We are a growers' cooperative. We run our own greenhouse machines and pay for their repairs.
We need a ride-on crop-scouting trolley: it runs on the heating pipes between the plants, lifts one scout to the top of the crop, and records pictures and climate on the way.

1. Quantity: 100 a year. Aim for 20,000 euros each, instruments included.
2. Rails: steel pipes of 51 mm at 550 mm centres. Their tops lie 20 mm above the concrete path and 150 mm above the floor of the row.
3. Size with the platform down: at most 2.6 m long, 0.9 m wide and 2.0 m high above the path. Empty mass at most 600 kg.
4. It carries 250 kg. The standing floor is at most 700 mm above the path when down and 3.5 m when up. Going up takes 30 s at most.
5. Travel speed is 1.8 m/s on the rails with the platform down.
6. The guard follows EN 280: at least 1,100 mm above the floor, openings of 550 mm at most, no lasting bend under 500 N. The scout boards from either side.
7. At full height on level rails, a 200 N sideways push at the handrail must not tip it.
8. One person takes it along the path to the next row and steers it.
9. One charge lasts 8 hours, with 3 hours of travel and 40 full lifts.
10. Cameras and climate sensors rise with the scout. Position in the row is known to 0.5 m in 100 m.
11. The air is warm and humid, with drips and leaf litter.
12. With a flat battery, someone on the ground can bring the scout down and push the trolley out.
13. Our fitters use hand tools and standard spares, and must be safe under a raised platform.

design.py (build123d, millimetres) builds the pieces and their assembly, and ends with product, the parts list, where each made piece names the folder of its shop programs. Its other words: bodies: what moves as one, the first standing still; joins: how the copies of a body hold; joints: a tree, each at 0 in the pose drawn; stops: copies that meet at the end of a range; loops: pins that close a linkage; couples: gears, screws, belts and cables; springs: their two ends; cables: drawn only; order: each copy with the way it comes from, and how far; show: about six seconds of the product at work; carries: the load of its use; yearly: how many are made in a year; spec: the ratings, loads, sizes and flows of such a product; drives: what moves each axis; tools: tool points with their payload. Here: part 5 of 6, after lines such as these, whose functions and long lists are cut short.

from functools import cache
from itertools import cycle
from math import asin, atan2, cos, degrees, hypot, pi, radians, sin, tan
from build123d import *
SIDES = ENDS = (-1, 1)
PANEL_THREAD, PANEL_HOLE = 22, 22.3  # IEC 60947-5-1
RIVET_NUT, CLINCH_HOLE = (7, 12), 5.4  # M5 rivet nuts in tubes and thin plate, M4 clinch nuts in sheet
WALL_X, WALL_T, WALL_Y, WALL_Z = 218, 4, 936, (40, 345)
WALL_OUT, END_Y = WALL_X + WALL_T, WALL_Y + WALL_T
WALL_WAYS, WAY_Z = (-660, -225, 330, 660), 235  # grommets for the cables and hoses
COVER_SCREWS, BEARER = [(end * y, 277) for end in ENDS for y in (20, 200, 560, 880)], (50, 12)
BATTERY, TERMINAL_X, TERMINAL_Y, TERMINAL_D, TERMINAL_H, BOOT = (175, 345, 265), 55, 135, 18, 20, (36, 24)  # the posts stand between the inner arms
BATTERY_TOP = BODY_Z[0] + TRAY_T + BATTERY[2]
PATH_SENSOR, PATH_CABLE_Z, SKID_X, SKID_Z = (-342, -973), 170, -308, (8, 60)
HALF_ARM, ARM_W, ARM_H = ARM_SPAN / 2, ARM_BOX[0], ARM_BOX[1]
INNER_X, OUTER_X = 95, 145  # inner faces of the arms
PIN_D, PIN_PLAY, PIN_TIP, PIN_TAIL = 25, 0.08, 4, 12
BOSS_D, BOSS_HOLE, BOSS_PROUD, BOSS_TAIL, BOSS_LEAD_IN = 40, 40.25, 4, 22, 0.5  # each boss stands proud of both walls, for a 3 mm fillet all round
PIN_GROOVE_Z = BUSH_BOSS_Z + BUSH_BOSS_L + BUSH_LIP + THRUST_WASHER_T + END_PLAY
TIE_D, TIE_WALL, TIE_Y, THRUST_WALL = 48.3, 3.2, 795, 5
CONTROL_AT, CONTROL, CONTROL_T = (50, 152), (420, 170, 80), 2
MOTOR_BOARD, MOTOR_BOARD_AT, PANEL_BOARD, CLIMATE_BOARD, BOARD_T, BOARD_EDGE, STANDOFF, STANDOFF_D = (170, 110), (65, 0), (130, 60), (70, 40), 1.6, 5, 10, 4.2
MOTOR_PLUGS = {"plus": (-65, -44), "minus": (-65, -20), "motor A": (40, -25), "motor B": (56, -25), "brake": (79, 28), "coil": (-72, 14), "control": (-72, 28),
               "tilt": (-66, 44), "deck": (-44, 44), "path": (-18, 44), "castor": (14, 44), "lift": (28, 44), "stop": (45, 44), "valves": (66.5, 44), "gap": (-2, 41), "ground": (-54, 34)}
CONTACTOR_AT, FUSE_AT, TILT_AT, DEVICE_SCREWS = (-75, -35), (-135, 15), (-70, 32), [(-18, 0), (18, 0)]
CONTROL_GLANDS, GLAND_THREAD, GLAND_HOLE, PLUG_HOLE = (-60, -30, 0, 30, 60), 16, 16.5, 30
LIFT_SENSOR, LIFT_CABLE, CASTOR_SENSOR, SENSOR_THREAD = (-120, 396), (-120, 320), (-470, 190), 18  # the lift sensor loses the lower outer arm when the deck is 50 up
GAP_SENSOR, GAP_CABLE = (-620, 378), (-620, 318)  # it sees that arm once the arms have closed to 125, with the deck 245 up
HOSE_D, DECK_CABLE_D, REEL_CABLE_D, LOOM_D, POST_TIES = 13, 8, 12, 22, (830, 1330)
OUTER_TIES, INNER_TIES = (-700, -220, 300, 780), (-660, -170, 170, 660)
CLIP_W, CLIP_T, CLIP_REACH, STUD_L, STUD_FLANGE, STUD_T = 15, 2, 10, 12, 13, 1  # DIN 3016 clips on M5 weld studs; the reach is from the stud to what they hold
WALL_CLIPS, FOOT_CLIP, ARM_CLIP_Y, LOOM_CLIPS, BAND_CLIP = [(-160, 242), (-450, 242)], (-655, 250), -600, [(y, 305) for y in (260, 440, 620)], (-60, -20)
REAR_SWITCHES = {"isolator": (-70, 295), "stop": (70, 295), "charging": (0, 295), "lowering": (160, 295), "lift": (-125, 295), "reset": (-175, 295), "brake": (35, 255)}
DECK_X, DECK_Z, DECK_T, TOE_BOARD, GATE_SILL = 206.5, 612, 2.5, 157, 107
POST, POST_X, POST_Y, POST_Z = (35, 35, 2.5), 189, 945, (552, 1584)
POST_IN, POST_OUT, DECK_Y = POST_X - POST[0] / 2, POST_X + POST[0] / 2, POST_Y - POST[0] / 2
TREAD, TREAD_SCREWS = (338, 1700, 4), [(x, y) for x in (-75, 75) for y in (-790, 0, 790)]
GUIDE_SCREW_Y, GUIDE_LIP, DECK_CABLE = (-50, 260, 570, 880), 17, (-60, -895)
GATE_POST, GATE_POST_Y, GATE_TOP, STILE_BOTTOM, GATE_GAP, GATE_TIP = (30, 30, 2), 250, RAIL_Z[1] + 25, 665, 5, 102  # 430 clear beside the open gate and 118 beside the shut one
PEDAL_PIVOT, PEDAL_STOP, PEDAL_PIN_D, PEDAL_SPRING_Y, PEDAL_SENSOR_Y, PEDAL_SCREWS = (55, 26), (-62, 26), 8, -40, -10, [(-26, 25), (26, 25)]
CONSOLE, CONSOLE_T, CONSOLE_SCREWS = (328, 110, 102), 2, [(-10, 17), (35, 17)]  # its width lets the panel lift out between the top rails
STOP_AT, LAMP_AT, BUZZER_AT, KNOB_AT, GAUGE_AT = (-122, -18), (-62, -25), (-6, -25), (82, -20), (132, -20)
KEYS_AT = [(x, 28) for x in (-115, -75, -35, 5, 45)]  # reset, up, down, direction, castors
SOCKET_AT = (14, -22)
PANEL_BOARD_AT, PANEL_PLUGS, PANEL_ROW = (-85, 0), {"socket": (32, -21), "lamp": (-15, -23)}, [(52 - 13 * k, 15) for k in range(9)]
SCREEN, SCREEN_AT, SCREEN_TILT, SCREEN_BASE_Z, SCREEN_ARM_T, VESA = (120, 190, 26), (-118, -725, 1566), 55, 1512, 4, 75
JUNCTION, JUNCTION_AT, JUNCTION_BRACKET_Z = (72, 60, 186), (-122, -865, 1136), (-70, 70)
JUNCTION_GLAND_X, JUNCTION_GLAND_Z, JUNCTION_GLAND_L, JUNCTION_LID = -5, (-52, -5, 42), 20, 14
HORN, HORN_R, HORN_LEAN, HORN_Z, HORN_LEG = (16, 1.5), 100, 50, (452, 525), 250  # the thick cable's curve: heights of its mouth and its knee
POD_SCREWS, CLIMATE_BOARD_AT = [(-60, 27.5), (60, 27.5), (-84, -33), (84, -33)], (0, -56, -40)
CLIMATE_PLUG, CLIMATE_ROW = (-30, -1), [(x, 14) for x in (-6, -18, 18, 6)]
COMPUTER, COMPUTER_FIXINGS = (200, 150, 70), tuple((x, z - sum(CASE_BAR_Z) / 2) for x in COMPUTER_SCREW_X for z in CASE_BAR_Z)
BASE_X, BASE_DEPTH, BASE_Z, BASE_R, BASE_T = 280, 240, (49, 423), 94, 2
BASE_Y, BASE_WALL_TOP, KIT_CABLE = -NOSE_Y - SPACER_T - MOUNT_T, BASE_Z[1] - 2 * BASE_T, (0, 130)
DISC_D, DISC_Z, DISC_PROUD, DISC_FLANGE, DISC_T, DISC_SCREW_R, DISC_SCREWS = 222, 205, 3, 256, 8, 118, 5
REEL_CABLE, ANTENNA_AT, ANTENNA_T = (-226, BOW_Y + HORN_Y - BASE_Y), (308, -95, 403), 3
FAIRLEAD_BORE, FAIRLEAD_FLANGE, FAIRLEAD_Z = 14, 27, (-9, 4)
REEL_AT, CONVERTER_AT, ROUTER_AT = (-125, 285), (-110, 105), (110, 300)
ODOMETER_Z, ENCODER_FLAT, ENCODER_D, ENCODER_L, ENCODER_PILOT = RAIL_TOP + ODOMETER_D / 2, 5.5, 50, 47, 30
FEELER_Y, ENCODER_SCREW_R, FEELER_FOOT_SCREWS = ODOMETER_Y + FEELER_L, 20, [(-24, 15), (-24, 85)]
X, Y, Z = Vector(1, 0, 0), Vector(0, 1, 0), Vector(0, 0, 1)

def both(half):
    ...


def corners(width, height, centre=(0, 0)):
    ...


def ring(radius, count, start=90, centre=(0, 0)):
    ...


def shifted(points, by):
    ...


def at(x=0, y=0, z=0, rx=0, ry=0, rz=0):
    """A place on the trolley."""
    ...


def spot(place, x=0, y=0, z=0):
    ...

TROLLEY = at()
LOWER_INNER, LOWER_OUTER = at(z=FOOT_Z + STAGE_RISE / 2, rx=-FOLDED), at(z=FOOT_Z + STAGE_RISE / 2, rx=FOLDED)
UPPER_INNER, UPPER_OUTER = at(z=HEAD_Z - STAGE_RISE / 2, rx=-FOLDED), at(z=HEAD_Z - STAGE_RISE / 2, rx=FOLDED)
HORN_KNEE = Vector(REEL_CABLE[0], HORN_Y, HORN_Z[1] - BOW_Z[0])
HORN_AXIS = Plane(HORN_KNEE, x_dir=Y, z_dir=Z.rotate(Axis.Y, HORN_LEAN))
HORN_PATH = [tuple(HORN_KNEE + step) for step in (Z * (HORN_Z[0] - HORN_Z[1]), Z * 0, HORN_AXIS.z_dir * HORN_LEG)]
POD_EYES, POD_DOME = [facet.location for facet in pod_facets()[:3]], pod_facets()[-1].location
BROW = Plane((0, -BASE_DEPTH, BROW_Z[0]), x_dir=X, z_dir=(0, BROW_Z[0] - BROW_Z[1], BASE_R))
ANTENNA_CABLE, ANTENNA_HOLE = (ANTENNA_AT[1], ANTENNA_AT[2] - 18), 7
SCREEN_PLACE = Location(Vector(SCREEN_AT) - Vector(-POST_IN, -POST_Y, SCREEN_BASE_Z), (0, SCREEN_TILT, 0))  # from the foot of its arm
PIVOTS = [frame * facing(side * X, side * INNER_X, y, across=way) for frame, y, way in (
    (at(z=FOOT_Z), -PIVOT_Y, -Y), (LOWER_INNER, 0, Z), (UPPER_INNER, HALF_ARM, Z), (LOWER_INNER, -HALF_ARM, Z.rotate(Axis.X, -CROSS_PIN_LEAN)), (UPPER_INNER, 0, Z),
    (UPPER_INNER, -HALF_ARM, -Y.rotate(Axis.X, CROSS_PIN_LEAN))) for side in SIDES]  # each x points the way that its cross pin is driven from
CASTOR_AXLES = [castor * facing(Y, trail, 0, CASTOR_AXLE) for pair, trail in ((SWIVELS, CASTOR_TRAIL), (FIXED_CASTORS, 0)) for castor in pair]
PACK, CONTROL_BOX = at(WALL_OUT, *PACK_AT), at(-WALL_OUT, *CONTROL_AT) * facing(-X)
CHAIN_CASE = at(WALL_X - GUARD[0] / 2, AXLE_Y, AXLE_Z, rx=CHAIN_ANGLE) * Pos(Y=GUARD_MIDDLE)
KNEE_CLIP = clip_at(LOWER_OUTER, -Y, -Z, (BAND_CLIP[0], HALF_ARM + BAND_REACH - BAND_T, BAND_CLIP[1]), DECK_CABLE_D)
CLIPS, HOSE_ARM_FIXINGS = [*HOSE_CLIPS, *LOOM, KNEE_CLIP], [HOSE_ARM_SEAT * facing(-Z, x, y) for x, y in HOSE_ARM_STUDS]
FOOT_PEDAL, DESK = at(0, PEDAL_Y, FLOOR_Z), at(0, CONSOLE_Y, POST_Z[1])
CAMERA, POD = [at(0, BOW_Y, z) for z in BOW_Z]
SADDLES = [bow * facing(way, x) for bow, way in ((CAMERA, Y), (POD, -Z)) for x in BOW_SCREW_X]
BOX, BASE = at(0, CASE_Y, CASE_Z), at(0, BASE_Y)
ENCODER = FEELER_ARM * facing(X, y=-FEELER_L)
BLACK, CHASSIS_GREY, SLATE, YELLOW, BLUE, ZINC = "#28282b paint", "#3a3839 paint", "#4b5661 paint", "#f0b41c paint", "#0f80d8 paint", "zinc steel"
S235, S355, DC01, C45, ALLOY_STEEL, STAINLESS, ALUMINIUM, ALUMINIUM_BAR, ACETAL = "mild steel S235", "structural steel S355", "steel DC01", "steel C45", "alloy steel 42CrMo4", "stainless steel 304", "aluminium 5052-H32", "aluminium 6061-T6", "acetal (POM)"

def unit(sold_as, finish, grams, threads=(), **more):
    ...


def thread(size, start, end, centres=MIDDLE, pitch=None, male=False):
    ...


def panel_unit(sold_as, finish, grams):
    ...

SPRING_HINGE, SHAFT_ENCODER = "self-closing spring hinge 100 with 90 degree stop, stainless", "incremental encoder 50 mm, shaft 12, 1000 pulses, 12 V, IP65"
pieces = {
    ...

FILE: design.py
    "Gauge": panel_unit("battery and tilt display 22 mm, 24 V", "dark grey plastic", 40),
    "Push button": panel_unit("push button 22 mm, 24 V, IP66", "light grey plastic", 25),
    "Panel nut": unit("panel nut M22 x 1.5", "black plastic", 3, thread(PANEL_THREAD, 0, 5, pitch=1.5)),
    "Lamp": unit("LED indicator M6, 24 V", "red plastic", 2, thread(6, 0, -14, male=True)),
    "Console socket": unit("bulkhead socket with plug, 16 poles, 10 A, IP65", "black plastic", 70, thread(4, 0, 10, DEVICE_SCREWS)),
    "Grommet": unit("rubber grommet 16 x 2", "black rubber", 2, material="rubber"),
    "Frame grommet": unit("rubber grommet 16 x 4", "black rubber", 3, material="rubber"),
    "Antenna grommet": unit("rubber grommet 7 x 2", "black rubber", 1, material="rubber"),
    "Deck grommet": unit("rubber grommet 30 x 2.5", "black rubber", 4, material="rubber"),
    "Wall grommet": unit("rubber grommet 30 x 4", "black rubber", 5, material="rubber"),
    "Case grommet": unit("rubber grommet 16 x 1.5", "black rubber", 2, material="rubber"),
    "Plug grommet": unit("rubber grommet 30 x 1.5", "black rubber", 4, material="rubber"),
    "Camera grommet": unit("rubber grommet 30 x 3", "black rubber", 4, material="rubber"),
    "Horn bush": unit("push-on rubber end bush for 16 tube", "black rubber", 2, material="rubber"),
    "Gland nut": unit("gland lock nut M16 x 1.5", "grey plastic", 2, thread(GLAND_THREAD, 0, 5, pitch=1.5)),
    "Fairlead": unit("nylon fairlead M22 x 1.5, bore 14", "black plastic", 5, thread(PANEL_THREAD, 0, -9, pitch=1.5, male=True)),
    "Cable stop": unit("clamp-on ball stop for cable 12", "black plastic", 10),
    "Cable tie": unit("cable tie 4.8 x 200, UV-proof", "black plastic", 1, material="PA6", flexible=True),
    **{f"{arm} cable tie": unit("cable tie 4.8 x 300, UV-proof", "black plastic", 2, material="PA6", flexible=True) for arm in ("Outer", "Inner")},
    **{f"{use} clip": unit(f"rubber-lined P-clip DIN 3016 {size} x {CLIP_W}", ZINC, 10) for use, size in (("Hose", HOSE_D), ("Loom", LOOM_D), ("Cable", DECK_CABLE_D))},
    "Weld stud": unit("large-flange weld stud M5 x 12", "steel", 2, thread(5, 0, STUD_L, male=True), material=S235),
    "Thrust washer": unit("support washer DIN 988 S 25 x 35 x 2", ZINC, 7),
    "Pivot circlip": unit("circlip DIN 471 25 x 1.2", "blackened steel", 2, material="spring steel", flexible=True),
    "Bearing shim": unit("shim ring DIN 988 42 x 52 x 2", "steel", 11),
    "Bearing circlip": unit("circlip DIN 472 52 x 2", "blackened steel", 8, material="spring steel", flexible=True),
    "Tube cap": unit("ribbed tube insert 30 x 30", "black plastic", 6),
    **{f"{use} nut": unit("rivet nut M5, flush head", ZINC, 2, thread(5, 0, RIVET_NUT[1]), material=S235) for use in ("Cover", "Hinge", "Keeper", "Deck", "Guide", "Post", "Bow", "Stop")},
    "Bumper nut": unit("hexagon weld nut DIN 929 M6", "steel", 3, thread(6, 0, 5), material=S235),
    "Mount nut": unit("hexagon weld nut DIN 929 M8", "steel", 6, thread(8, 0, 6.5), material=S235),
    "Post leaf": unit(SPRING_HINGE, "stainless steel", 140),
    "Gate leaf": unit(SPRING_HINGE, "stainless steel", 100),
    "Computer": unit("fanless graphics computer 12 V 30 W", "aluminium", 2200, thread(5, 0, 10, COMPUTER_FIXINGS)),
    "Junction box": unit("sensor and data hub 12 V, IP65, with five glands", "#b9b7b2 plastic", 520,
                         [{"male": False, "d": 5, "pitch": 0.8, "from": [0, JUNCTION[1] / 2, z], "to": [0, JUNCTION[1] / 2 - 10, z]} for z in JUNCTION_BRACKET_Z]),
    "Screen arm": unit("ball-joint screen arm, VESA 75", "black plastic", 420),
    "Screen": unit("touch screen 7 inch, 12 V 6 W, IP65", "black plastic", 650, thread(4, 0, 10, corners(VESA, VESA))),
    "Clamp knob": unit("knob screw M8 x 60", "#0e0e10 plastic", 45, thread(8, 0, -60, male=True)),
    "Fisheye camera": unit("360 degree fisheye camera, USB 3, 5 V 3 W, IP67", "#17181c plastic", 230, thread(4, 0, 10, DEVICE_SCREWS)),
    "Crop camera": unit("colour camera with wide lens, USB 3, 5 V 3 W, IP67", "#17181c plastic", 170, thread(4, 0, 10, DEVICE_SCREWS)),
    "Pod eye": unit("infrared leaf-temperature sensor with bezel, 3.3 V", "#6b7079 plastic", 14),
    "Light sensor": unit("PAR light sensor with diffuser dome, 3.3 V", "white plastic", 20),
    "Cable reel": unit("spring cable reel 4 m with slip ring, 10 A and Ethernet", "dark grey plastic", 2600, thread(5, 0, 10, DEVICE_SCREWS)),
    "Converter": unit("DC-DC converter 24 V to 12 V 100 W, fused", "aluminium", 600, thread(5, 0, 10, DEVICE_SCREWS)),
    "Router": unit("Wi-Fi router with counter input, 12 V 5 W", "aluminium", 350, thread(5, 0, 10, DEVICE_SCREWS)),
    "Antenna": unit("stub antenna 2.4 GHz", "black plastic", 18, thread(10, 0, -9, pitch=0.75, male=True)),
    "Shoulder screw": unit("shoulder screw ISO 7379 10 x 10", "stainless steel", 20, thread(8, 0, -13, male=True)),
    "Shoulder washer": unit("support washer DIN 988 S 10 x 16 x 1.2", ZINC, 1),
    "Encoder": unit(SHAFT_ENCODER, "black plastic", 110, thread(3, 0, -6, ring(ENCODER_SCREW_R, 3, 0))),
    "Encoder shaft": unit(SHAFT_ENCODER, "stainless steel", 30),
}

pieces["Frame wall"]["threads"] = [{"male": False, "d": SENSOR_THREAD, "pitch": 1, "from": [-WALL_T / 2, y, z], "to": [WALL_T / 2, y, z]} for y, z in (LIFT_SENSOR, CASTOR_SENSOR, GAP_SENSOR)]

# ---------------------------------------------------------------- order of assembly, with the body and the joins of each copy
# Screws in tapped holes, rivet nuts and weld nuts go in with medium thread-locker. Laser-cut edges are broken before coating. Weldments are coated before anything is pressed, set or screwed into them.
# "crimp" is a rivet nut's bulge, and "press" on a stud, standoff, clinch nut or tube cap is its undercut or ribs; none of these is drawn
bodies, joins = {"rails": []}, []


def each(name, *numbers):
    """Copies of a piece: the first, or first to last, with a stride."""
    first, last, stride = {0: (1, 1, 1), 1: (*numbers, *numbers, 1), 2: (*numbers, 1), 3: numbers}[len(numbers)]
    return [f"{name}-{k}" for k in range(first, last + 1, stride)]


def put(body, copies, way=None, travel=60, path=None, **joined):
    """One step. joined names a join and its partners, which the copies take in turn; a single copy takes them all."""
    for owner, copy in zip(cycle(body.split(", ")), copies):
        bodies.setdefault(owner, []).extend([copy] if copy[0] != "@" else [])
    for kind, partners in joined.items():
        joins.extend([a, b, kind] for a, b in (zip(copies, cycle(partners)) if len(copies) >= len(partners) else zip(cycle(copies), partners)))
    return [{"put": copies, **({"path": [list(move) for move in path]} if path else {"from": list(way), "travel": travel} if way else {})}]


def pair(body, name, first=1, count=1, travel=60, way=X, **joined):
    """So many left-hand copies from the left, then as many from the right."""
    return [step for k, side in enumerate(SIDES) for step in put(body, each(name, first + k * count, first + (k + 1) * count - 1), side * way, travel, **{kind: [partners[k % len(partners)]] for kind, partners in joined.items()})]


def group(name, steps, way=None, travel=60, path=None):
    return [{"group": name, "steps": steps}, *put("rails", ["@" + name], way, travel, path)]


def in_place(how, steps):
    return [{**step, "in_place": how} for step in steps]


def pinned(body, pin, keeper, frame, way, travel, aside=()):
    """A pin, its keeper plate and the two screws."""
    out = 400 * Z
    return put(body, pin, path=[travel * way] + [*aside, out] * (travel < INNER_X)) + put(body, each("Keeper", keeper), path=[-8 * frame.z_axis.direction, 35 * way, out]) + put(body, each("Keeper screw", 2 * keeper - 1, 2 * keeper), way, 24)

def pivot_pins(body, first):
    """Two pins from between the arms, each locked by its cross pin; then a washer and a circlip on the outer end of each."""
    pins = [step for k, side in zip((first, first + 1), SIDES) for step in put(body, each("Pivot pin", k), path=[-side * (BOSS_TAIL + PIN_GROOVE_Z + PIN_TIP + 2) * X])
            + put(body, each("Cross pin", k), PIVOTS[k - 1].x_axis.direction, 200, press=each("Pin boss", k) + each("Pivot pin", k))]
    return pins + pair(body, "Thrust washer", first, travel=8) + pair(body, "Pivot circlip", first, travel=5, snap=each("Pivot pin", first, first + 1))


def pivot_bushes(body, first, last):
    return [step for k in range(first, last + 1) for step in pair(body, "Pivot bush", 2 * k - 1, travel=20, way=(-1) ** k * X, press=each("Bush boss", k))]


def bosses_in(body, name, firsts, arms):
    return [step for first in firsts for step in pair(body, name, first, travel=80, weld=arms)]


def wheel_set(body, k):
    """Bearing and wheel at end k of the axles."""
    way, located = (-1) ** k * X, k in (2, 3)
    joins.append([f"Bearing inner ring-{k}", f"Axle-{(k + 1) // 2}", "press"])
    shim = put("chassis", each("Bearing shim", k - 1), way, 80) if located else []
    circlip = put("chassis", each("Bearing circlip", k - 1), way, 80, snap=each("Bearing housing", k)) if located else []
    return [*put("chassis", each("Bearing housing", k), way, 80), *put("chassis", each("Housing screw", 4 * k - 3, 4 * k), -way, 30), *shim,
            *put(f"chassis, {body}", each("Bearing outer ring", k) + each("Bearing inner ring", k), way, 80), *circlip, *put(body, each("Axle key", k), Y, 20),
            *put(body, each("Rail wheel", k), way), *put(body, each("Wheel washer", k), way), *put(body, each("Wheel screw", k), way)]


def clipped(body, clip, stud):
    """A clip and its nut on this weld stud."""
    way = CLIPS[stud - 1].z_axis.direction
    return put(body, clip, way, 30) + put(body, each("Stud nut", stud), way, 30)


def gate_set(body, k):
    inward = (-1) ** k * X
    frame = put(body, each("Gate stile", k)) + put(body, each("Gate rail", k), -(-1) ** k * Y, weld=each("Gate stile", k))
    frame += put(body, each("Gate loop", k), -(-1) ** k * Y, weld=each("Gate stile", k) + each("Gate rail", k)) + put(body, each("Tube cap", k), Z, press=each("Gate stile", k))
    frame += put(body, each("Hinge nut", 4 * k + 5, 4 * k + 8), inward, crimp=each("Gate stile", k))
    return [*put("deck", each("Hinge nut", 4 * k - 3, 4 * k), inward, crimp=each("Gate post", k)),
            *[step for n in (2 * k - 1, 2 * k) for step in put(f"deck, {body}", each("Post leaf", n) + each("Gate leaf", n), inward)], *put("deck", each("Hinge screw", 4 * k - 3, 4 * k), inward),
            *group(body, frame, path=[(-1) ** (k + 1) * 2 * Y, (GATE_TOP - DECK_Z) * Z]), *put(body, each("Hinge screw", 4 * k + 5, 4 * k + 8), inward)]


def latch_set(body, k):
    latch = put(body, each("Gate latch", k)) + put(body, each("Latch hook", k), (-1) ** k * Y, weld=each("Gate latch", k)) + pair(body, "Latch cheek", 2 * k - 1, way=-(-1) ** k * X, weld=each("Gate latch", k))
    return [*group(body, latch, Z, 100), *put("deck", each("Latch pin", 2 * k - 1, 2 * k), (-1) ** k * X), *put("deck", each("Latch clip", 2 * k - 1, 2 * k), (-1) ** k * Y, 15)]


def bow_set(name, k, steps):
    """A bow with its housing and clamps, bolted to the near posts."""
    first = 2 * k - 1
    nuts = pair("deck", "Bow nut", first, way=-X, crimp=each("Bow", k)) + put("deck", each("Bow nut", first + 4, first + 5), SADDLES[first].z_axis.direction, crimp=each("Bow", k))
    bow = put("deck", each("Bow", k)) + nuts + steps + put("deck", each("Bow clamp", first, first + 1), Y) + pair("deck", "Socket screw", first, way=-X)
    return [*group(name, bow, -Y, 200), *pair("deck", "Clamp knob", first, travel=70), *pair("deck", "Clamp screw", first, travel=70),
            *pair("deck", "Clamp nut", first, way=-X, travel=15), *pair("deck", "Clamp nut", first + 4, way=-X, travel=15)]


WALLS, NEAR_POSTS, FAR_POSTS = each("Frame wall", 1, 2), each("Near post", 1, 2), each("Far post", 1, 2)
chassis_frame = [
    *put("chassis", each("Battery tray")),
    *pair("chassis", "Strap pad", way=Y, weld=each("Battery tray")),
    *pair("chassis", "Frame wall", weld=each("Battery tray")),
    *put("chassis", each("Floor tube", 1, 2), -Z, weld=each("Battery tray") * 2 + sorted(WALLS * 2)),
    *put("chassis", each("Wall rib", 1, 4), Z, 400, weld=sorted(WALLS * 2) + each("Battery tray") * 4),
    *pair("chassis", "Cover bearer", count=2, weld=WALLS), *pair("chassis", "Spring post", way=-X, weld=WALLS),
    *put("chassis", each("Weld stud", 1, 2) + each("Weld stud", 7, 9), X, weld=WALLS[1:] * 2 + WALLS[:1] * 3), *put("chassis", each("Weld stud", 3), -X, weld=WALLS[1:]),
    *put("chassis", each("Cross tube", 1, 2), Z, 200, weld=sorted(WALLS * 2)),
    *put("chassis", each("Wall rib", 5), X, weld=["Frame wall-1", "Cross tube-2"]),
    *put("chassis", each("Track bar", 1, 2), Z, 120, weld=WALLS), *put("chassis", each("Upper track bar", 1, 2), Z, weld=WALLS),
    *pair("chassis", "Prop pin", weld=WALLS),
    *put("chassis", each("Anchor lug"), -Y, weld=each("Cross tube", 2)),
    *put("chassis", each("Pivot bracket", 1, 2), Z, weld=each("Cross tube")),
    *pair("chassis", "Pin boss", weld=each("Pivot bracket", 1, 2)),
    *pair("chassis", "End plate", way=Y),
    *put("chassis", each("Axle brace"), -Z, weld=[*WALLS, "End plate-1"]),
    *put("chassis", each("Motor plate"), -Z, 250, weld=["Cross tube-2", "End plate-2"]),
    *group("near nose", put("chassis", each("Nose")) + put("chassis", each("Bumper nut", 1, 4) + each("Mount nut", 1, 6), Y, weld=each("Nose")), -Y),
    *group("far nose", put("chassis", each("Nose", 2)) + put("chassis", each("Bumper nut", 5, 8), -Y, weld=each("Nose", 2)), Y),
    *pair("chassis", "Cover nut", count=len(COVER_SCREWS), crimp=WALLS),
    *put("chassis", each("Sensor skid"), -Z, weld=["Nose-1", "End plate-1"]),
    *put("chassis", each("Nose cap", 1, 2), Z, weld=each("Nose", 1, 2) + each("End plate", 1, 2)),
    *put("chassis", each("Keeper nut", 1, 4), -X, crimp=WALLS[:1])]
joins += [[f"End plate-{k}", other, "weld"] for k in (1, 2) for other in WALLS + each("Nose", k)]
rail_drive = [
    *put("idle axle", each("Axle"), X, 600),
    *group("driven axle", put("driven axle", each("Axle", 2)) + put("driven axle", each("Axle key", 5), Y) + put("driven axle", each("Axle sprocket"), X, 170) + put("driven axle", each("Sprocket screw"), -Z), X, 600),
    *[step for k, body in enumerate(["idle axle"] * 2 + ["driven axle"] * 2, 1) for step in wheel_set(body, k)],
    *put("chassis, motor shaft", ["Gearmotor-1", "Gearmotor shaft-1"], path=[-50 * X, -250 * Z]),
    *put("chassis", each("Motor screw", 1, 4), X, 20),
    *put("motor shaft", each("Motor key"), Y, 15),
    *put("motor shaft", each("Motor sprocket"), X, 35),
    *put("motor shaft", each("Sprocket screw", 2), -Z, 20),
    *in_place("wound", put("chassis", each("Chain"))),  # laid round both sprockets and closed by its connecting link; drawn as one band
    *put("chassis", each("Lower chain case"), -Z, 200),
    *put("chassis", each("Upper chain case"), path=[52 * CHAIN_CASE.z_axis.direction, -60 * CHAIN_CASE.y_axis.direction, -120 * Y, -30 * X, 350 * Z]),
    *put("chassis", each("Guard screw", 1, 4), X)]
transfer_gear = [
    *group("castor carrier", [
        *put("carrier", each("Castor plate")),
        *put("carrier", each("Carrier bar", 1, 2), Z, weld=each("Castor plate")),
        *put("carrier", each("Castor plate", 2), -Z, weld=each("Carrier bar", 1, 2)),
        *pair("carrier", "Spring post", 3, weld=each("Carrier bar", 1, 2)),
        *[step for k in (1, 2) for step in put(f"carrier, swivel {k}, castor wheel {k}", [f"Swivel head-{k}", f"Swivel fork-{k}", f"Swivel wheel-{k}"], -Z)],
        *[step for k in (1, 2) for step in put(f"carrier, castor wheel {k + 2}", [f"Fixed castor-{k}", f"Fixed castor wheel-{k}"], -Z)],
        *put("carrier", each("Castor screw", 1, 16), -Z, 12)], Z, 440),
    *group("near rocker", put("near rocker", each("Rocker tube")) + pair("near rocker", "Crank", weld=each("Rocker tube")) + pair("near rocker", "Rocker bush", press=each("Rocker tube")), path=[50 * Z, 60 * Y, 200 * Z]),
    *group("far rocker", put("far rocker", each("Rocker tube", 2)) + put("far rocker", each("Rocker lever"), X, 240, weld=each("Rocker tube", 2))
           + pair("far rocker", "Crank", 3, weld=each("Rocker tube", 2)) + pair("far rocker", "Rocker bush", 3, press=each("Rocker tube", 2)), path=[6 * Z, 185 * Y, -58 * Z, -38 * Y - 18 * Z, -250 * Z]),
    *pinned("chassis", each("Rocker shaft"), 3, TROLLEY, -X, 460),
    *pinned("chassis", each("Rocker shaft", 2), 4, TROLLEY, -X, 460),
    *pair("carrier", "Crank pin", way=-X), *pair("carrier", "Crank pin", 3, way=-X),
    *put("carrier", each("Crank clip", 1, 4), -Y, 25),
    *put("transfer barrel, transfer rod", ["Transfer cylinder-1", "Transfer rod-1"], Z, 150),
    *put("transfer barrel, transfer rod", each("Crank pin", 5, 6), -X),
    *put("transfer barrel, transfer rod", each("Crank clip", 5, 6), Y, 15),
    *put("chassis", each("Return spring", 1, 2), Z, 20)]
supply = [
    *put("chassis", each("Power pack"), X),
    *put("chassis", each("Pack screw", 1, 2), path=[-60 * X, 300 * Z]),
    *group("control box", [
        *put("chassis", each("Control box")),
        *put("chassis", each("Standoff", 1, 6) + each("Device stud", 1, 4), X, press=each("Control box")), *put("chassis", each("Device stud", 5, 6), -Z, press=each("Control box")),
        *pair("chassis", "Clinch nut", count=2, way=Z, travel=10, press=each("Control box")),
        *put("chassis", each("Cable gland", 1, 4) + each("Deck socket"), -Y), *put("chassis", each("Cable gland", 5, 9), Y), *pair("chassis", "Gland nut", count=len(CONTROL_GLANDS), way=-Y, travel=15),
        *put("chassis", each("Tilt sensor"), Z, 20), *put("chassis", each("Device nut", 5, 6), Z, 20),
        *put("chassis", ["Motor board-1", "Contactor-1", "Fuse block-1"], -X, 100),
        *put("chassis", each("Board screw", 1, 6) + each("Device nut", 1, 4), -X, 100)], -X),
    *put("chassis", each("Control box screw", 1, 4), -X, 100),
    *group("control lid", put("chassis", each("Control lid")) + put("chassis", each("Control gasket"), X, glue=each("Control lid")), -X),
    *pair("chassis", "Control lid screw", count=2, way=-Z, travel=15),
    *put("chassis", each("Proximity sensor", 1, 3), -X),
    *put("chassis", each("Sensor nut", 1, 3), -X),
    *put("chassis", each("Path sensor"), -Z), *put("chassis", each("Frame grommet", 1, 2), Y, 12), *put("chassis", each("Frame grommet", 3, 4), -X),
    *put("chassis", each("Wall grommet", 1, 4), -X), *put("chassis", each("Wall grommet", 5, 7), X, 12),
    *[step for k in (1, 2, 3) for step in clipped("chassis", each("Hose clip", k), k) + clipped("chassis", each("Loom clip", k), k + 6)],
    *put("chassis", ["Isolator-1", "Emergency stop-1", "Charging socket-1", "Lowering knob-1", "Ground key-1", "Ground reset-1", "Brake knob-1"], Y),
    *put("chassis", each("Panel nut", 1, 7), -Y, 45),
    *pair("chassis", "Battery liner", way=-Y, glue=each("Battery tray")), *pair("chassis", "Battery stop", way=-X),
    *put("chassis", each("Battery"), Z, 400), *put("chassis", each("Battery", 2), Z, 400),
    *put("chassis", each("Battery stop screw", 1, 4), -Z),
    *put("chassis", each("Battery strap"), Z, 300), *put("chassis", each("Terminal fuse") + each("Terminal clamp", 1, 3), Z, clamp=sorted(each("Battery", 1, 2) * 2)),
    *pair("chassis", "Strap screw", way=Y, travel=15),
    *pair("chassis", "Left hand cover", travel=200), *pair("chassis", "Right hand cover", travel=200),
    *pair("chassis", "Cover screw", count=len(COVER_SCREWS)),
    *pair("chassis", "Bumper", count=2, way=Y, travel=80),
    *pair("chassis", "Bumper screw", count=4, way=Y),
    *put("chassis", each("Rest pad", 1, 2), Z, snap=each("Pivot bracket", 1, 2))]
scissors = [
    *group("lower inner frame", [
        *put("lower inner", each("Lower thrust beam")),
        *put("lower inner", each("Cylinder lug", 1, 2), LOWER_INNER.y_axis.direction, weld=each("Lower thrust beam")),
        *pair("lower inner", "Drop plate", weld=each("Lower thrust beam")),
        *pair("lower inner", "Inner arm", weld=each("Drop plate", 1, 2)),
        *put("lower inner", each("Arm tie", 1, 2), Z, 100, weld=sorted(each("Inner arm", 1, 2) * 2)),
        *bosses_in("lower inner", "Pin boss", (3, 7), each("Inner arm", 1, 2)),
        *bosses_in("lower inner", "Lower stub", (1,), each("Inner arm", 1, 2)),
        *put("lower inner", each("Hose post"), -X, weld=each("Inner arm", 2)), *put("lower inner", each("Weld stud", 6), -X, weld=each("Hose post")),
        *put("lower inner", each("Stage pad", 1, 4), LOWER_INNER.z_axis.direction, snap=each("Inner arm", 1, 2)), *clipped("lower inner", each("Hose clip", 6), 6),
        *pair("lower slides", "Slide block")], path=[110 * Y, 300 * Z]),
    *put("left prop", each("Service prop"), X, 20), *put("right prop", each("Service prop", 2), -X, 20), *put("chassis", each("Prop clip", 1, 2), -Y, 25),
    *group("lower outer frame", [
        *put("lower outer", each("Scissor band")),
        *put("lower outer", each("Outer arm", 1, 2), Z, 100, weld=each("Scissor band")),
        *bosses_in("lower outer", "Bush boss", (1, 3, 5), each("Outer arm", 1, 2)),
        *put("lower outer", each("Weld stud", 4), X, weld=each("Outer arm", 2)), *put("lower outer", each("Weld stud", 11, 12), -Z, weld=each("Outer arm", 2)),
        *put("lower outer", each("Weld stud", 10), -Y, weld=each("Scissor band")),
        *put("lower outer", each("Stage pad", 5, 6), LOWER_OUTER.z_axis.direction, snap=each("Outer arm", 1, 2)),
        *pivot_bushes("lower outer", 1, 6), *clipped("lower outer", each("Hose clip", 4), 4), *clipped("lower outer", each("Cable clip"), 10)], Z, 200),
    *pivot_pins("chassis", 1), *pivot_pins("lower inner", 3),
    *group("hose arm", put("lower outer", each("Hose arm")) + put("lower outer", each("Weld stud", 5), -Z, weld=each("Hose arm")) + clipped("lower outer", each("Hose clip", 5), 5),
           path=[-20 * LOWER_OUTER.z_axis.direction, -130 * X, 300 * Z]),
    *put("lower outer", each("Stud nut", 11, 12), -LOWER_OUTER.z_axis.direction, 15),
    *group("upper inner frame", [
        *put("upper inner", each("Arm tie", 3)),
        *pair("upper inner", "Inner arm", 3, weld=each("Arm tie", 3)),
        *put("upper inner", each("Arm tie", 4), Z, 100, weld=each("Inner arm", 3, 4)),
        *bosses_in("upper inner", "Pin boss", (5, 9, 11), each("Inner arm", 3, 4))], Z, 200),
    *pivot_pins("upper inner", 5),
    *group("upper outer frame", [
        *put("upper outer", each("Upper thrust beam")),
        *put("upper outer", each("Cylinder lug", 3, 4), -UPPER_OUTER.y_axis.direction, weld=each("Upper thrust beam")),
        *pair("upper outer", "Outer arm", 3, weld=each("Upper thrust beam")),
        *put("upper outer", each("Scissor band", 2), Z, 100, weld=each("Outer arm", 3, 4)),
        *bosses_in("upper outer", "Bush boss", (7, 9), each("Outer arm", 3, 4)),
        *bosses_in("upper outer", "Upper stub", (1,), each("Outer arm", 3, 4)),
        *pivot_bushes("upper outer", 7, 10),
        *pair("upper slides", "Slide block", 3)], Z, 200),
    *pivot_pins("lower inner", 7), *pivot_pins("upper inner", 9),
    *put("lift barrel, lift rod", ["Lift cylinder-1", "Lift rod-1"], Z, 350),
    *pinned("lower inner", each("Cylinder pin"), 1, LOWER_INNER, X, 59, aside=[48 * Y, -13 * X]),
    *pinned("upper outer", each("Cylinder pin", 2), 2, UPPER_OUTER, -X, 60),
    *in_place("tied", put("lower outer", each("Outer cable tie", 1, 4), tie=each("Outer arm")) + put("upper inner", each("Inner cable tie", 1, 4), tie=each("Inner arm", 4)))]
deck = [
    *group("deck with guard", [
        *put("deck", each("Deck tray")),
        *put("deck", each("Pivot bracket", 3, 4), -Z, weld=each("Deck tray")),
        *bosses_in("deck", "Bush boss", (11,), each("Pivot bracket", 3, 4)),
        *pair("deck", "Side beam", weld=each("Deck tray")),
        *pair("deck", "End beam", way=Y, weld=each("Deck tray")),
        *put("deck", NEAR_POSTS, -Y, weld=["End beam-1"] * 2 + each("Side beam", 1, 2)),
        *put("deck", FAR_POSTS, Y, weld=["End beam-2"] * 2 + each("Side beam", 1, 2)),
        *put("deck", each("Toe board"), Y, weld=["End beam-2", *FAR_POSTS]),
        *put("deck", each("Crush tube", 1, 12), X, 40, weld=NEAR_POSTS * 5 + FAR_POSTS),
        *put("deck", each("Post cap", 1, 4), Z, weld=NEAR_POSTS + FAR_POSTS),
        *put("deck", each("Hoop"), Z, weld=each("Post cap", 1, 2)), *put("deck", each("Hoop", 2), Z, weld=each("Post cap", 3, 4)),
        *pair("deck", "Name plate", way=Y, weld=each("Hoop", 1, 2)),
        *pair("deck", "Post packer", weld=each("Deck tray")), *pair("deck", "Post packer", 3, weld=each("Deck tray")),
        *pair("deck", "Top rail", count=2, way=-Y, weld=each("Hoop", 1, 2)),  # the welding jig carries their free ends until the posts stand
        *put("deck", each("Gate post", 1, 2) + each("Latch post", 1, 2), Z, GATE_TOP - DECK_Z, weld=each("Deck tray") * 4 + each("Post packer", 1, 4) + ["Top rail-2", "Top rail-3", "Top rail-4", "Top rail-1"]),
        *put("deck", each("Side rail", 1, 4), X, weld=NEAR_POSTS + FAR_POSTS + ["Latch post-2", "Gate post-1", "Gate post-2", "Latch post-1"]),
        *pair("deck", "Gate stop", weld=each("Deck tray")),
        *put("deck", each("Stay"), -Y, weld=NEAR_POSTS),
        *put("deck", each("Case bar", 1, 2), -Y, weld=sorted(NEAR_POSTS * 2)),
        *group("console shell", put("deck", each("Console shell"), weld=each("Name plate")) + put("deck", each("Standoff", 7, 12), -Z, press=each("Console shell"))
               + pair("deck", "Clinch nut", 5, 2, 10, -X, press=each("Console shell")), Y),
        *put("deck", each("Tool holder"), Y, weld=["Post cap-2", "Console shell-1"]),
        *put("deck", each("Deck nut", 1, 12), Z, crimp=each("Deck tray")), *put("deck", each("Post nut", 1, 4), X, crimp=NEAR_POSTS[:1]),
        *pair("deck", "Guide nut", count=len(GUIDE_SCREW_Y), crimp=each("Side beam", 1, 2)),
        *pivot_bushes("deck", 11, 12)], Z, 200),
    *pivot_pins("upper inner", 11),
    *pair("deck", "Slide guide"), *pair("deck", "Guide screw", count=len(GUIDE_SCREW_Y)),
    *put("deck", ["Tread plate-1", "Deck grommet-1"], Z, 120),
    *put("deck", each("Tread screw", 1, len(TREAD_SCREWS)), Z),
    *group("pedal base", put("deck", each("Pedal base")) + put("deck", each("Spring peg"), Z, weld=each("Pedal base")) + put("deck", each("Pedal sensor"), Z) + put("deck", each("Device screw", 1, 2), -Z), Z),
    *put("deck", each("Pedal screw", 1, 2) + each("Pedal spring"), Z),
    *group("treadle", put("treadle", each("Treadle")) + put("treadle", each("Spring peg", 2), -Z, weld=each("Treadle")), Z),
    *put("deck", each("Pedal pin", 1, 2), -X, 105),
    *put("deck", each("Pedal clip", 1, 2), -Y, 15),
    *put("deck", each("Pedal hood"), Z), *put("deck", each("Pedal screw", 3, 6), Z),
    *gate_set("right gate", 1), *gate_set("left gate", 2),
    *[step for k in (1, 2) for step in group(f"cross bar {k}", put("deck", each("Cross bar", k)) + pair("deck", "Bar plug", 2 * k - 1, weld=each("Cross bar", k)), (-1) ** k * Y) + pair("deck", "Bar screw", 2 * k - 1)],
    *put("deck", each("Stay screw", 1, 3), Z),
    *put("deck", each("Tube cap", 3, 6), Z, press=each("Gate post", 1, 2) + each("Latch post", 1, 2)),
    *latch_set("right latch", 1), *latch_set("left latch", 2),
    *put("deck", each("Panel board"), Z, 110), *put("deck", each("Console socket"), -Z),
    *put("deck", each("Board screw", 7, 12) + each("Device screw", 3, 4), Z, 110),
    *group("console panel", [
        *put("deck", each("Console panel")), *put("deck", each("Console gasket"), -Z, 110, glue=each("Console panel")),
        *put("deck", ["Emergency stop-2", "Buzzer-1", "Speed knob-1", "Gauge-1", "Lamp-1", *each("Push button", 1, 5)], Z),
        *put("deck", each("Panel nut", 8, 16) + each("Lamp nut"), -Z)], path=[26 * Z, 15 * Y, 19 * Z, 130 * Y]),
    *pair("deck", "Console screw", count=2),
    *in_place("tied", put("deck", each("Cable tie", 1, 4), tie=NEAR_POSTS))]
kit_on_guard = [
    *bow_set("camera bow", 1, [
        *put("deck", each("Camera saddle", 1, 2), Y),
        *group("camera back", [
            *put("deck", each("Horn foot")), *put("deck", each("Cable horn"), -Y, weld=each("Horn foot")), *put("deck", each("Horn bush"), -Z, press=each("Cable horn")),
            *put("deck", each("Camera back"), Y), *put("deck", each("Horn screw", 1, 2) + each("Camera grommet"), Y), *put("deck", each("Cable stop"), HORN_AXIS.z_dir)], Y),
        *put("deck", each("Camera bolt", 1, 2), Y),
        *group("camera housing", [
            *put("deck", each("Camera housing")), *put("deck", each("Camera insert"), -Y, glue=each("Camera housing")),
            *put("deck", each("Plate block", 1, 4) + each("Shell block", 1, 4), Y, 150, glue=each("Camera housing")),
            *group("cameras", put("deck", each("Camera plate")) + put("deck", ["Fisheye camera-1", "Crop camera-1"], -Y) + put("deck", each("Device screw", 5, 8), Y), Y, 180),
            *put("deck", each("Shell screw", 1, 4), Y, 140)], -Y, 120),
        *put("deck", each("Shell screw", 5, 8), Y)]),
    *group("computer box", put("deck", each("Case back")) + put("deck", each("Case wrap"), -Y, 160, weld=each("Case back")) + put("deck", each("Case grommet") + each("Plug grommet", 1, 2), -Y), path=[-32 * Y, 240 * Z, -400 * Y]),
    *put("deck", each("Computer"), path=[-40 * Y, 200 * Z]), *put("deck", each("Computer screw", 1, 4), path=[150 * Y, 1000 * Z]),
    *put("deck", each("Case lid"), Z), *put("deck", each("Case lid screw", 1, 2), Y),
    *bow_set("pod bow", 2, [
        *group("pod cage", put("deck", each("Pod cage")) + put("deck", each("Climate board"), Z) + put("deck", each("Climate board screw", 1, 4), Z), -Z),
        *put("deck", each("Saddle screw", 1, 2), -Z),
        *group("pod hood", put("deck", each("Pod hood")) + [step for k, eye in enumerate(POD_EYES, 1) for step in put("deck", each("Pod eye", k), eye.z_axis.direction, glue=each("Pod hood"))]
               + put("deck", each("Light sensor"), Z, glue=each("Pod hood")), Z, 80),
        *put("deck", each("Shell screw", 9, 12), -Z)]),
    *group("junction box", put("deck", each("Junction box")) + put("deck", each("Junction bracket", 1, 2), Y) + put("deck", each("Junction screw", 1, 2), Y), path=[60 * X, 400 * Y]),
    *group("screen", put("deck", each("Screen")) + put("deck", each("Screen arm"), -SCREEN_PLACE.z_axis.direction) + put("deck", each("Screen screw", 1, 4), -SCREEN_PLACE.z_axis.direction, 12), path=[60 * X, 200 * Y]),
    *put("deck", each("Post screw", 1, 4), X, 70)]
kit_on_chassis = [
    *put("chassis", each("Mount spacer", 1, 2), -Y),
    *group("kit mount", put("chassis", each("Mount bar")) + put("chassis", each("Mount plate", 1, 2), -Y, weld=each("Mount bar"))
           + put("chassis", each("Stop nut", 1, 2), Z, crimp=each("Mount bar")) + put("chassis", each("Stop bolt", 1, 2), Z), -Y),
    *put("chassis", each("Mount screw", 1, 6), -Y),
    *[step for k in (1, 2) for step in group(f"mount clamp {k}", put("chassis", each("Mount sleeve", k)) + put("chassis", each("Mount jaw", k), (-1) ** k * X, weld=each("Mount sleeve", k))
                                             + put("chassis", each("Mount nut", 6 + k), Z, weld=each("Mount sleeve", k)), (-1) ** k * X, 80)],
    *put("chassis", each("Set bolt", 1, 2), Z), *put("chassis", each("Window screw"), -Y),
    *group("base housing", [
        *put("chassis", each("Base tray")),
        *put("chassis", each("Left base corner"), -X, weld=each("Base tray")), *put("chassis", each("Right base corner"), X, weld=each("Base tray")),
        *put("chassis", each("Face strip", 1, 2), Y, weld=["Left base corner-1", "Right base corner-1"]),
        *put("chassis", each("Base brow"), Z, weld=["Left base corner-1", "Right base corner-1"]),
        *put("chassis", each("Brow screw", 1, 2), BROW.z_dir),
        *group("measuring arm", [
            *put("chassis", each("Measuring bracket")), *put("chassis", each("Arm stop screw"), X),
            *put("measuring arm", each("Measuring arm"), X), *put("chassis", each("Shoulder washer"), X), *put("chassis", each("Shoulder screw"), X), *put("chassis", each("Shoulder nut"), -X),
            *put("chassis, measuring arm", each("Spring anchor", 1, 2), X), *put("chassis", each("Measuring spring"), X),
            *put("measuring arm, measuring wheel", ["Encoder-1", "Encoder shaft-1"], -X), *put("measuring arm", each("Encoder screw", 1, 3), X)], path=[80 * Z, -200 * X, -260 * Y]),
        *put("chassis", each("Bracket screw", 1, 2) + each("Grommet"), Y),
        *put("chassis", each("Cable reel"), path=[Vector(-REEL_AT[0], 0, DISC_Z - REEL_AT[1]), -260 * Y]),
        *put("chassis", each("Converter"), path=[110 * X, -260 * Y]), *put("chassis", each("Router"), Z, 200),
        *put("chassis", each("Base device screw", 1, 6), Y),
        *group("face", put("chassis", each("Face plate")) + put("chassis", each("Green disc"), Y) + put("chassis", each("Disc screw", 1, DISC_SCREWS), -Y), -Y),
        *put("chassis", each("Face screw", 1, 6), -Y),
        *put("chassis", each("Antenna grommet"), X), *put("chassis", each("Antenna bracket"), X), *put("chassis", each("Antenna screw", 1, 2), X), *put("chassis", each("Antenna"), Z), *put("chassis", each("Antenna nut"), -Z),
        *group("base lid", put("chassis", each("Base lid")) + put("chassis", each("Vent hood"), Z, weld=each("Base lid")) + put("chassis", each("Fairlead"), Z) + put("chassis", each("Panel nut", 17), -Z), Z),
        *put("chassis", each("Base lid screw", 1, 2), Y)], -Y),
    *put("chassis", each("Short base bolt"), -Y, 250), *put("chassis", each("Bolt sleeve", 1, 3), -Y, 250), *put("chassis", each("Long base bolt", 1, 3), -Y, 250),
    *put("measuring wheel", each("Measuring wheel"), X, 80), *put("measuring wheel", each("Wheel set screw"), -Z)]
order = [
    *put("rails", each("Pipe support", 1, 3)),
    *put("rails", each("Pipe", 1, 2), Z, rests=sorted(each("Pipe support", 1, 3) * 2)),
    *group("trolley", chassis_frame + rail_drive + transfer_gear + supply + scissors + deck + kit_on_guard + kit_on_chassis, Z, 100)]  # built on trestles, and driven onto the rails from the path


# ---------------------------------------------------------------- cables and hoses
def lead(diameter, *runs, finish="black rubber"):
    """A cable through runs of (body, place, point, point, ...). A point's fourth member, if it has one, is the cable's heading there."""
    stations = [(body, Vector(spot(place, *point[:3]))) for body, place, *points in runs for point in points]
    headings = [[Vector(spot(place, *way)) - place.position for way in point[3:]] for _, place, *points in runs for point in points]
    chords = [b - a for (_, a), (_, b) in zip(stations, stations[1:])]
    ways = [given[0] if given else free for given, free in zip(headings, [chords[0], *[a + b for a, b in zip(chords, chords[1:])], chords[-1]])]
    return {"d": diameter, "finish": finish, "through": [[body, list(point), list(way.normalized())] for (body, point), way in zip(stations, ways)]}


def on_chassis(*points):
    return ("chassis", TROLLEY, *points)


def on_deck(*points):
    return ("deck", TROLLEY, *points)


def from_box(end, gland, *points):
    """From these points in the control box out through a gland at its near (-1) or far (1) end."""
    return ("chassis", CONTROL_BOX, *points, *[(end * (CONTROL[0] / 2 + u), CONTROL_GLANDS[gland], CONTROL[2] / 2) for u in (-18, 0, 14, 28)])


def through_wall(side, way, inward, y=0, z=0):
    """Through a wall grommet, so far off its middle."""
    return [(side * x, WALL_WAYS[way] + y, WAY_Z + z) for x in (WALL_OUT + 6, WALL_X - 6)[::1 if inward else -1]]


def through_clip(body, clip, diameter, way=1):
    return (body, clip, *[(CLIP_REACH + diameter / 2, way * y, CLIP_T + diameter / 2, way * Y) for y in both(CLIP_W * 2 / 3)])


def in_loom(x, z, first=0):
    """Along the left wall through its clips, then round the rib and under the far cross tube; so far off the loom's middle."""
    middle = LOOM_D / 2 + CLIP_T + STUD_T - WALL_X
    return [*[(middle + x, y + step, height + z) for y, height in LOOM_CLIPS[first:] for step in both(CLIP_W)], (3 * x - 146, 745, 264 + z)]


def on_board(board, plug, height=0):
    return (board[0] + plug[0], board[1] + plug[1], BOARD_TOP + height)


def plug(name, height=0):
    """At a plug or stud of the motor board."""
    return on_board(MOTOR_BOARD_AT, MOTOR_PLUGS[name], height)


def at_switch(name, back=0, up=0):
    """Behind a device of the rear panel."""
    return (REAR_SWITCHES[name][0], END_Y - 39 - back, REAR_SWITCHES[name][1] + up)


def on_inner_arm(ties):
    return [(INNER_X - DECK_CABLE_D / 2, y - step, 0) for y in ties for step in both(15)]


def up_post(side):
    """Up the back of a near post through its ties, and round the side rail and brackets."""
    low, high = [[(side * POST_X, DECK_CABLE_D / 2 - DECK_Y, z + step) for step in both(15)] for z in POST_TIES]
    return [*low, *[(side * (POST_IN - 9), 9 - DECK_Y, JUNCTION_AT[2] + step) for step in both(88)], *high, (side * (POST_IN - 7), 9 - DECK_Y, 1440)]


def from_junction(gland):
    """Out of a front gland of the junction box, and down in a drip loop."""
    x, y, z = JUNCTION_GLAND_X, -JUNCTION[1] / 2 - JUNCTION_GLAND_L, JUNCTION_GLAND_Z[gland]
    return ("deck", at(*JUNCTION_AT), (x, y, z), (x - 5, y - 9, z - 5), (x - 10 - 4 * gland, y - 9, z - 30))


def in_horn(*stations):
    """So far up the horn's slanted leg."""
    return ("deck", CAMERA * HORN_AXIS.location, *[(0, 0, z, Z) for z in stations])


def to_panel_board(x, y, k):
    return lead(3, ("deck", DESK, (x, y, CONSOLE[2] - 37), (x, y, 50), on_board(PANEL_BOARD_AT, PANEL_ROW[k], 20), on_board(PANEL_BOARD_AT, PANEL_ROW[k])))


BOARD_TOP, TERMINAL_Z, RED = STANDOFF + BOARD_T, BATTERY_TOP + TERMINAL_H / 2, "red rubber"
MOTOR_CORES, REAR_CORES = [(165, y, CONTROL[2] / 2) for y in CONTROL_GLANDS[2:4]]  # where the sheaths of the motor's and the rear panel's cable end
OUTER_MID, HORN_TANGENT = OUTER_X + ARM_W / 2, HORN_R * tan(radians(HORN_LEAN / 2))
# Supply rails
#   24 V, 118 Ah: two batteries > 125 A terminal fuse > isolator > fuse block (16 mm2); minus goes to the power pack, the motor board and the fuse block's minus bar.
#   Charging, 20 A from a charger on the wall: rear socket > 30 A terminal fuse > batteries. There is no mains on board.
#   24 V switched: 80 A fuse > contactor > power pack (60 A), and by the 50 A fuse > H-bridge of the motor board (19 A rated, 45 A peak).
#   24 V control, 4 A fuse: motor board logic (5 V, 0.1 A), sensors, panel board and the stop relay.
#   24 V SAFE, behind the stop relay: contactor coil, brake, pump relay, valves, gate drivers and the bridge's pre-charge. Each stop button breaks both the plus and
#   the minus of the relay's coil; the relay holds itself, and once it has dropped only a reset key, on the console or the rear panel, pulls it in again.
#   12 V, 8 A: 10 A fuse > converter in the base housing > router, and by the reel > computer, hub, screen; the computer feeds the cameras (5 V), the hub the pod (3.3 V on its board).
# Loads and inputs
#   Drive motor and its brake: H-bridge and brake output of the motor board, by the motor cable. Pump relay and two valves: three outputs, by the valve cable. The pack's pressure sensor: one more input, by the same cable.
#   Lift, gap, castor and path sensors, tilt sensor: five inputs of the motor board, a cable each. Console stop, reset and CAN: the deck cable.
#   Chassis stop, ground key (up, down) and ground reset: nine cores to the rear panel. The ground key overrides the console, and works the lift for service and rescue.
#   On the way down the gap sensor stops the deck with the arms 125 apart. After 3 s of buzzer and lamp, a new press lets it on down at a quarter of the speed.
#   The yellow knob on the rear panel holds the brake off by its lever, so that a dead trolley can be pushed out of the row.
#   Gates on the motor board let the castors down only with the deck down, and the deck up only with the castors up. With the deck off its pads the trolley only creeps.
#   From 1 degree of tilt the motor board blocks lifting, by console or ground key, and travel with the deck off its pads. Lowering stays free.
#   It reads the lift's pressure as the deck rises past the lift and gap sensors. Above the limit for 250 kg the deck only goes down.
#   Pedal, keys, knob, gauge, buzzer, lamp: panel board. Encoder: counter input of the router. There is no fan.
# Oil, 3.5 l/min
#   Pump (relief at 200 bar) > check valve > change-over valve > a hose to each single-acting cylinder (ISO 11237 R19, DN6, 280 bar, least bend radius 50).
#   Weight and springs return it through the proportional lowering valve > 3 l/min flow regulator > tank: 25 mm/s of ram at most, and the deck lands at 0.05 m/s.
#   Without power, the red knob at the far end pulls the hand-lowering valve open, ahead of the same regulator.
#   The hand pump under the far right cover feeds the lift's line through its own check valve: 200 strokes raise the stack onto its props, clear of batteries and fuse.
cables = [
    lead(8, on_chassis(*[(x, -TERMINAL_Y, TERMINAL_Z) for x in both(TERMINAL_X - BOOT[0] / 2)]), finish=RED),  # battery link
    lead(8, on_chassis((-TERMINAL_X - 8, TERMINAL_Y + 55, TERMINAL_Z), (-80, 210, 314), (-130, 208, 306), (-185, 212, 308), *in_loom(-4, 5), (-105, 830, 266), (-72, 875, 296), (-70, 901, 300)), finish=RED),  # 125 A fuse to the isolator
    *[lead(5, on_chassis(*start, (-70, 222 + x, 306), (-175, 220 + x, 303), *in_loom(*place), (x - 80, 815, 262), (x - 8, 870, 288), (x, 901, 295)), finish=colour)
      for x, start, place, colour in ((-3, [(8 - TERMINAL_X, TERMINAL_Y + 55, TERMINAL_Z)], (4, 6), RED), (3, [(TERMINAL_X - 10, TERMINAL_Y + 15, TERMINAL_Z), (20, 215, 322)], (7, 0), "black rubber"))],  # charging socket
    lead(8, from_box(1, 0, (-135, -25, 20), (-128, -52, 45), (-85, -56, 71), (100, -56, 62)), on_chassis(*through_wall(-1, 2, True, -5, 6), (-186, 352, 270), *in_loom(-4, -5, 1), (-115, 832, 257), (-76, 877, 284), (-70, 901, 290)), finish=RED),  # isolator to the fuses
    lead(8, from_box(1, 4, plug("minus"), (8, -12, 48), (90, 30, 60), (160, 56, 46)), on_chassis((-285, 335, 130), (-272, 338, 205), *through_wall(-1, 2, True, 4, -6), (-120, 310, 245), (20, 245, 295), (TERMINAL_X, 195, TERMINAL_Z), (TERMINAL_X, TERMINAL_Y + BOOT[0] / 2, TERMINAL_Z))),  # minus
    lead(8, ("chassis", CONTROL_BOX, (-122, -15, 18), (-88, -15, 18)), finish=RED),  # 80 A fuse to the contactor
    lead(6, ("chassis", CONTROL_BOX, (-80, -4, 22), (-95, 6, 22), (-122, 4, 22)), finish=RED),  # contactor to the 50 A fuse
    lead(6, ("chassis", CONTROL_BOX, (-122, 6, 12), (-62, 6, 12), (-36, -22, 26), (-6, -42, 32), plug("plus")), finish=RED),  # 50 A fuse to the H-bridge
    lead(4, ("chassis", CONTROL_BOX, plug("minus"), (-10, -10, 36), (-70, 12, 44), (-125, 26, 42), (-135, 28, 30))),  # minus bar
    lead(4, ("chassis", CONTROL_BOX, (-62, -10, 25), (-35, 0, 30), (-10, 14, 28), plug("coil"))),  # contactor coil
    lead(4, ("chassis", CONTROL_BOX, (-122, 14, 20), (-60, 16, 30), (-15, 28, 30), plug("control")), finish=RED),  # control supply

    lead(4, ("chassis", CONTROL_BOX, (TILT_AT[0], 67, TILT_AT[1]), (-58, 55, 33), (-15, 48, 32), plug("tilt"))),  # tilt sensor
    lead(8, from_box(-1, 0, (-88, -56, 40)), on_chassis(*through_wall(-1, 1, True, 4, 4), *through_wall(1, 1, False, 4, 4), (280, -170, 232), (290, 58, 228)), finish=RED),  # pump plus
    lead(8, on_chassis((TERMINAL_X + 10, TERMINAL_Y + 15, TERMINAL_Z), (78, 200, 322), (110, 270, 275), (170, 322, 246), *through_wall(1, 2, False, -2, 6), (256, 300, 240), (258, 250, 234), (258, 200, 232), (254, 100, 222), (262, 10, 222), (285, -5, 204))),  # pump minus
    lead(6, from_box(1, 1, plug("valves"), (140, 35, 36), (168, -10, 40)), on_chassis((-252, 318, 210), *through_wall(-1, 2, True, -6, -5), *through_wall(1, 2, False, 2, -5), (290, 322, 228), (315, 275, 235))),  # pump relay, valves and pressure sensor
    lead(10, from_box(1, 2, MOTOR_CORES), on_chassis((-280, 480, 195), (-275, 610, 230), *through_wall(-1, 3, True), (-110, 720, 234), (-80, 835, 234))),  # motor and brake
    *[lead(4, ("chassis", CONTROL_BOX, plug(name), plug(name, 16), MOTOR_CORES)) for name in ("motor A", "motor B", "brake")],
    lead(7, from_box(1, 3, REAR_CORES), on_chassis((-262, 345, 160), (-255, 345, 225), *through_wall(-1, 2, True, 6, 5), (-180, 362, 266), *in_loom(4, -6, 1), (-90, 785, 258), (0, 815, 262), (64, 870, 288), at_switch("stop"))),  # rear panel
    *[lead(4, ("chassis", CONTROL_BOX, plug(name), plug(name, 24), REAR_CORES)) for name in ("stop", "ground")],
    *[lead(4, on_chassis(at_switch("stop", 0, 4), at_switch("stop", 22, 16), at_switch("charging", back, 24), at_switch("isolator", back, 24), at_switch(name, 24, 12), at_switch(name)))
      for name, back in (("lift", 26), ("reset", 32))],  # its cores to the ground key and the ground reset
    lead(4, from_box(-1, 1, plug("lift"), (70, 22, 52), (-70, 8, 54), (-150, -22, 44)), on_chassis((-254, -222, 210), *through_wall(-1, 1, True, -5, -3), (-190, -215, 255), (-192, -140, 305), (-WALL_X + 6, *LIFT_CABLE), (-WALL_OUT - 4, *LIFT_CABLE),
         (-236, LIFT_SENSOR[0], 340), (-228, LIFT_SENSOR[0], LIFT_SENSOR[1] - SENSOR_THREAD / 2))),  # lift sensor
    lead(4, from_box(-1, 1, plug("gap"), (45, 24, 52), (-70, 3, 58), (-150, -26, 46)), on_chassis((-258, -340, 200), (-256, -600, 226), *through_wall(-1, 0, True, 8, -1), (-196, -640, 262), (-196, -624, 304), (-WALL_X + 6, *GAP_CABLE), (-WALL_OUT - 4, *GAP_CABLE),
         (-236, GAP_SENSOR[0], 338), (-228, GAP_SENSOR[0], GAP_SENSOR[1] - SENSOR_THREAD / 2))),  # gap sensor
    lead(4, from_box(-1, 2, plug("castor"), (55, 30, 45), (-100, 18, 60)), on_chassis((-255, -340, 180), (-234, -430, 190), (-233, CASTOR_SENSOR[0] + SENSOR_THREAD / 2, CASTOR_SENSOR[1]))),  # castor sensor
    lead(4, from_box(-1, 2, plug("path"), (35, 34, 45), (-100, 23, 60)), on_chassis((-335, -480, 168), *[(PATH_SENSOR[0], y, PATH_CABLE_Z) for y in (-900, -946)], (-342, -970, 145), (*PATH_SENSOR, 96))),  # path sensor
    lead(DECK_CABLE_D, from_box(-1, 3, plug("deck"), (10, 46, 42), (-100, 38, 48)), on_chassis((-262, -215, 122), (-285, -420, 180), (-275, -610, 232), *through_wall(-1, 0, True, 0, 5), (-172, -700, 238), (-OUTER_MID, -780, 236), (-OUTER_MID, -834, 290)),
         ("lower outer", LOWER_OUTER, (-OUTER_MID, -780, -48), *[(-OUTER_MID, y + step, -(ARM_H + DECK_CABLE_D) / 2) for y in OUTER_TIES for step in both(15)], (-162, 880, -46), (-140, 922, -47), (-105, 945, -30)),
         through_clip("lower outer", KNEE_CLIP, DECK_CABLE_D),
         ("upper inner", UPPER_INNER, (45, 880, -36), (72, TIE_Y, -38), *on_inner_arm(INNER_TIES[:1:-1]), (INNER_X - BOSS_TAIL - DECK_CABLE_D, 0, 0), *on_inner_arm(INNER_TIES[1::-1]), (70, -TIE_Y, 34), (20, -875, 0)),
         on_deck((*DECK_CABLE, 605), (*DECK_CABLE, 630), (-160, -915, 720), *up_post(-1), (-110, -915, 1490), (-10, -911, 1515), (14, -910, 1560)),
         ("deck", DESK, (*SOCKET_AT, 10), (0, -22, 36), (-38, -22, 36), on_board(PANEL_BOARD_AT, PANEL_PLUGS["socket"]))),  # supply, both stop loops, reset and CAN, with a free loop at each pivot; drawn as one run through its two plugs
    lead(4, ("deck", FOOT_PEDAL, (18, PEDAL_SENSOR_Y - 11, 9), (22, -85, 8)), on_deck((70, -810, 626), (140, -875, 634), (170, -918, 690), *up_post(1), (120, -915, 1490), (40, -911, 1520), (21, -910, 1560))),  # pedal
    *[to_panel_board(x, y, k) for k, (x, y) in enumerate(sorted([STOP_AT, BUZZER_AT, KNOB_AT, GAUGE_AT, *KEYS_AT], reverse=True))],
    lead(2, ("deck", DESK, (*LAMP_AT, CONSOLE[2] - 12), (*LAMP_AT, 60), *[on_board(PANEL_BOARD_AT, PANEL_PLUGS["lamp"], z) for z in (20, 0)])),  # lamp
    lead(6, from_box(-1, 4, (-148, 45, 20)), on_chassis((-305, -420, 140), (-285, -610, 218), *through_wall(-1, 0, True, 0, -6), (-110, -690, 210), (-20, -850, 140), (KIT_CABLE[0], -930, KIT_CABLE[1]), (KIT_CABLE[0], -1035, KIT_CABLE[1]), (-10, -1055, 124), (-35, -1055, 112))),  # kit supply
    lead(5, ("chassis", BASE, (-125, -18, 145), (-125, -22, 245))),  # converter to reel
    lead(4, ("chassis", BASE, (-55, -18, 145), (-40, -18, 185), (60, -18, 215), (80, -18, 255))),  # converter to router
    lead(5, ("chassis", BASE, (55, -18, 290), (-85, -22, 285))),  # router to reel
    lead(3, ("chassis", BASE, (165, -18, 320), (240, -85, 375), (BASE_X - 8, *ANTENNA_CABLE), (BASE_X + 18, *ANTENNA_CABLE), (*ANTENNA_AT[:2], ANTENNA_AT[2] - 9))),  # antenna
    lead(4, ("measuring arm", ENCODER, (0, 0, -ENCODER_L), (8, 8, -ENCODER_L - 20)), ("chassis", BASE, (125, -150, 130), (130, -40, 190), (130, -18, 255))),  # encoder
    lead(REEL_CABLE_D, ("chassis", BASE, *[(*REEL_CABLE, z, Z) for z in (300, 400, BASE_Z[1] + FAIRLEAD_Z[1])]), ("deck", CAMERA, (*HORN_PATH[0], Z), (*(HORN_KNEE - HORN_TANGENT * Z), Z)),
         in_horn(HORN_TANGENT, HORN_LEG, HORN_LEG + 26)),  # the reel pays it out plumb as the deck rises; its turns on the drum are left out
    lead(7, in_horn(HORN_LEG + 26), ("deck", CAMERA, (-4, 42, 30), (-8, 30, 72), (-7, 42, 97), (-6, 62, 100), (-6, 105, 100), (-6, 177, 100))),  # its cores, to the computer
    lead(4, ("deck", CAMERA, (0, -48, 2), (0, -46, 22), (2, -25, 36), (5, 25, 88), (5, 62, 95), (5, 105, 95), (6, 177, 95))),  # fisheye camera
    lead(4, ("deck", CAMERA, (0, -48, 73), (0, -45, 58), (2, -25, 52), (5, 20, 98), (5, 62, 105), (5, 105, 105), (6, 177, 105))),  # crop camera
    lead(8, on_deck((-100, -975, 844), (-124, -962, 844), (-130, -938, 844), (-130, -920, 844), (-140, -885, 880), (-150, -868, 965), (-127, -865, 1023))),  # computer to hub
    lead(8, on_deck((-127, -865, 1249), (-125, -870, 1300), (-100, -885, 1312), (-74, -898, 1230), *[(-58 - 18 * cos(radians(a)), -904 - a / 30, 1214 - 18 * sin(radians(a))) for a in range(60, 541, 60)], (-44, -945, 1245), (-48, -1010, 1270), (-52, -1150, 1315)), ("deck", POD, (-55, -5, -62), (-54, -8, -42), (-42, -36, -22), (*shifted([CLIMATE_PLUG], CLIMATE_BOARD_AT)[0], CLIMATE_BOARD_AT[2] + BOARD_T + 2))),  # hub to pod, with its spare length coiled
    lead(9, on_deck((-134, -865, 1249), (-140, -868, 1330), (-122, -872, 1400), (-140, -850, 1460), (-100, -830, 1510), (-92, -820, 1550))),  # hub to screen
    lead(5, from_junction(2), on_deck((-150, -924, 1090), (-156, -905, 1015), (-150, -850, 1005), (-150, -822, 1040), (-150, -822, 1240), (-156, -890, 1300), (-152, -915, 1430), (-100, -905, 1478), (-12, -904, 1508), (8, -905, 1560))),  # trolley data to the hub
    *[lead(5, from_junction(k), on_deck((x, -916, 1010), (x - 4, -892, 965), (x, -895, 885), (-132, -920, 846))) for k, x in enumerate((-140, -146))],  # the hub's supply and video, from the computer
    *[lead(2, ("deck", POD * sensor, (0, 0, -14), (0, 0, -20)), ("deck", POD, (x, y, -15), (x, y, CLIMATE_BOARD_AT[2] + BOARD_T))) for sensor, (x, y) in zip([*POD_EYES, POD_DOME], shifted(CLIMATE_ROW, CLIMATE_BOARD_AT))],
    lead(5, on_chassis((277, 270, 240), (272, 340, 244), (262, 480, 244), (275, 600, 244), *through_wall(1, 3, True, 5, 7), (168, 715, 252), (160, 820, 264), (160, 878, 292), (160, 901, 295))),  # pull cable of the hand-lowering valve
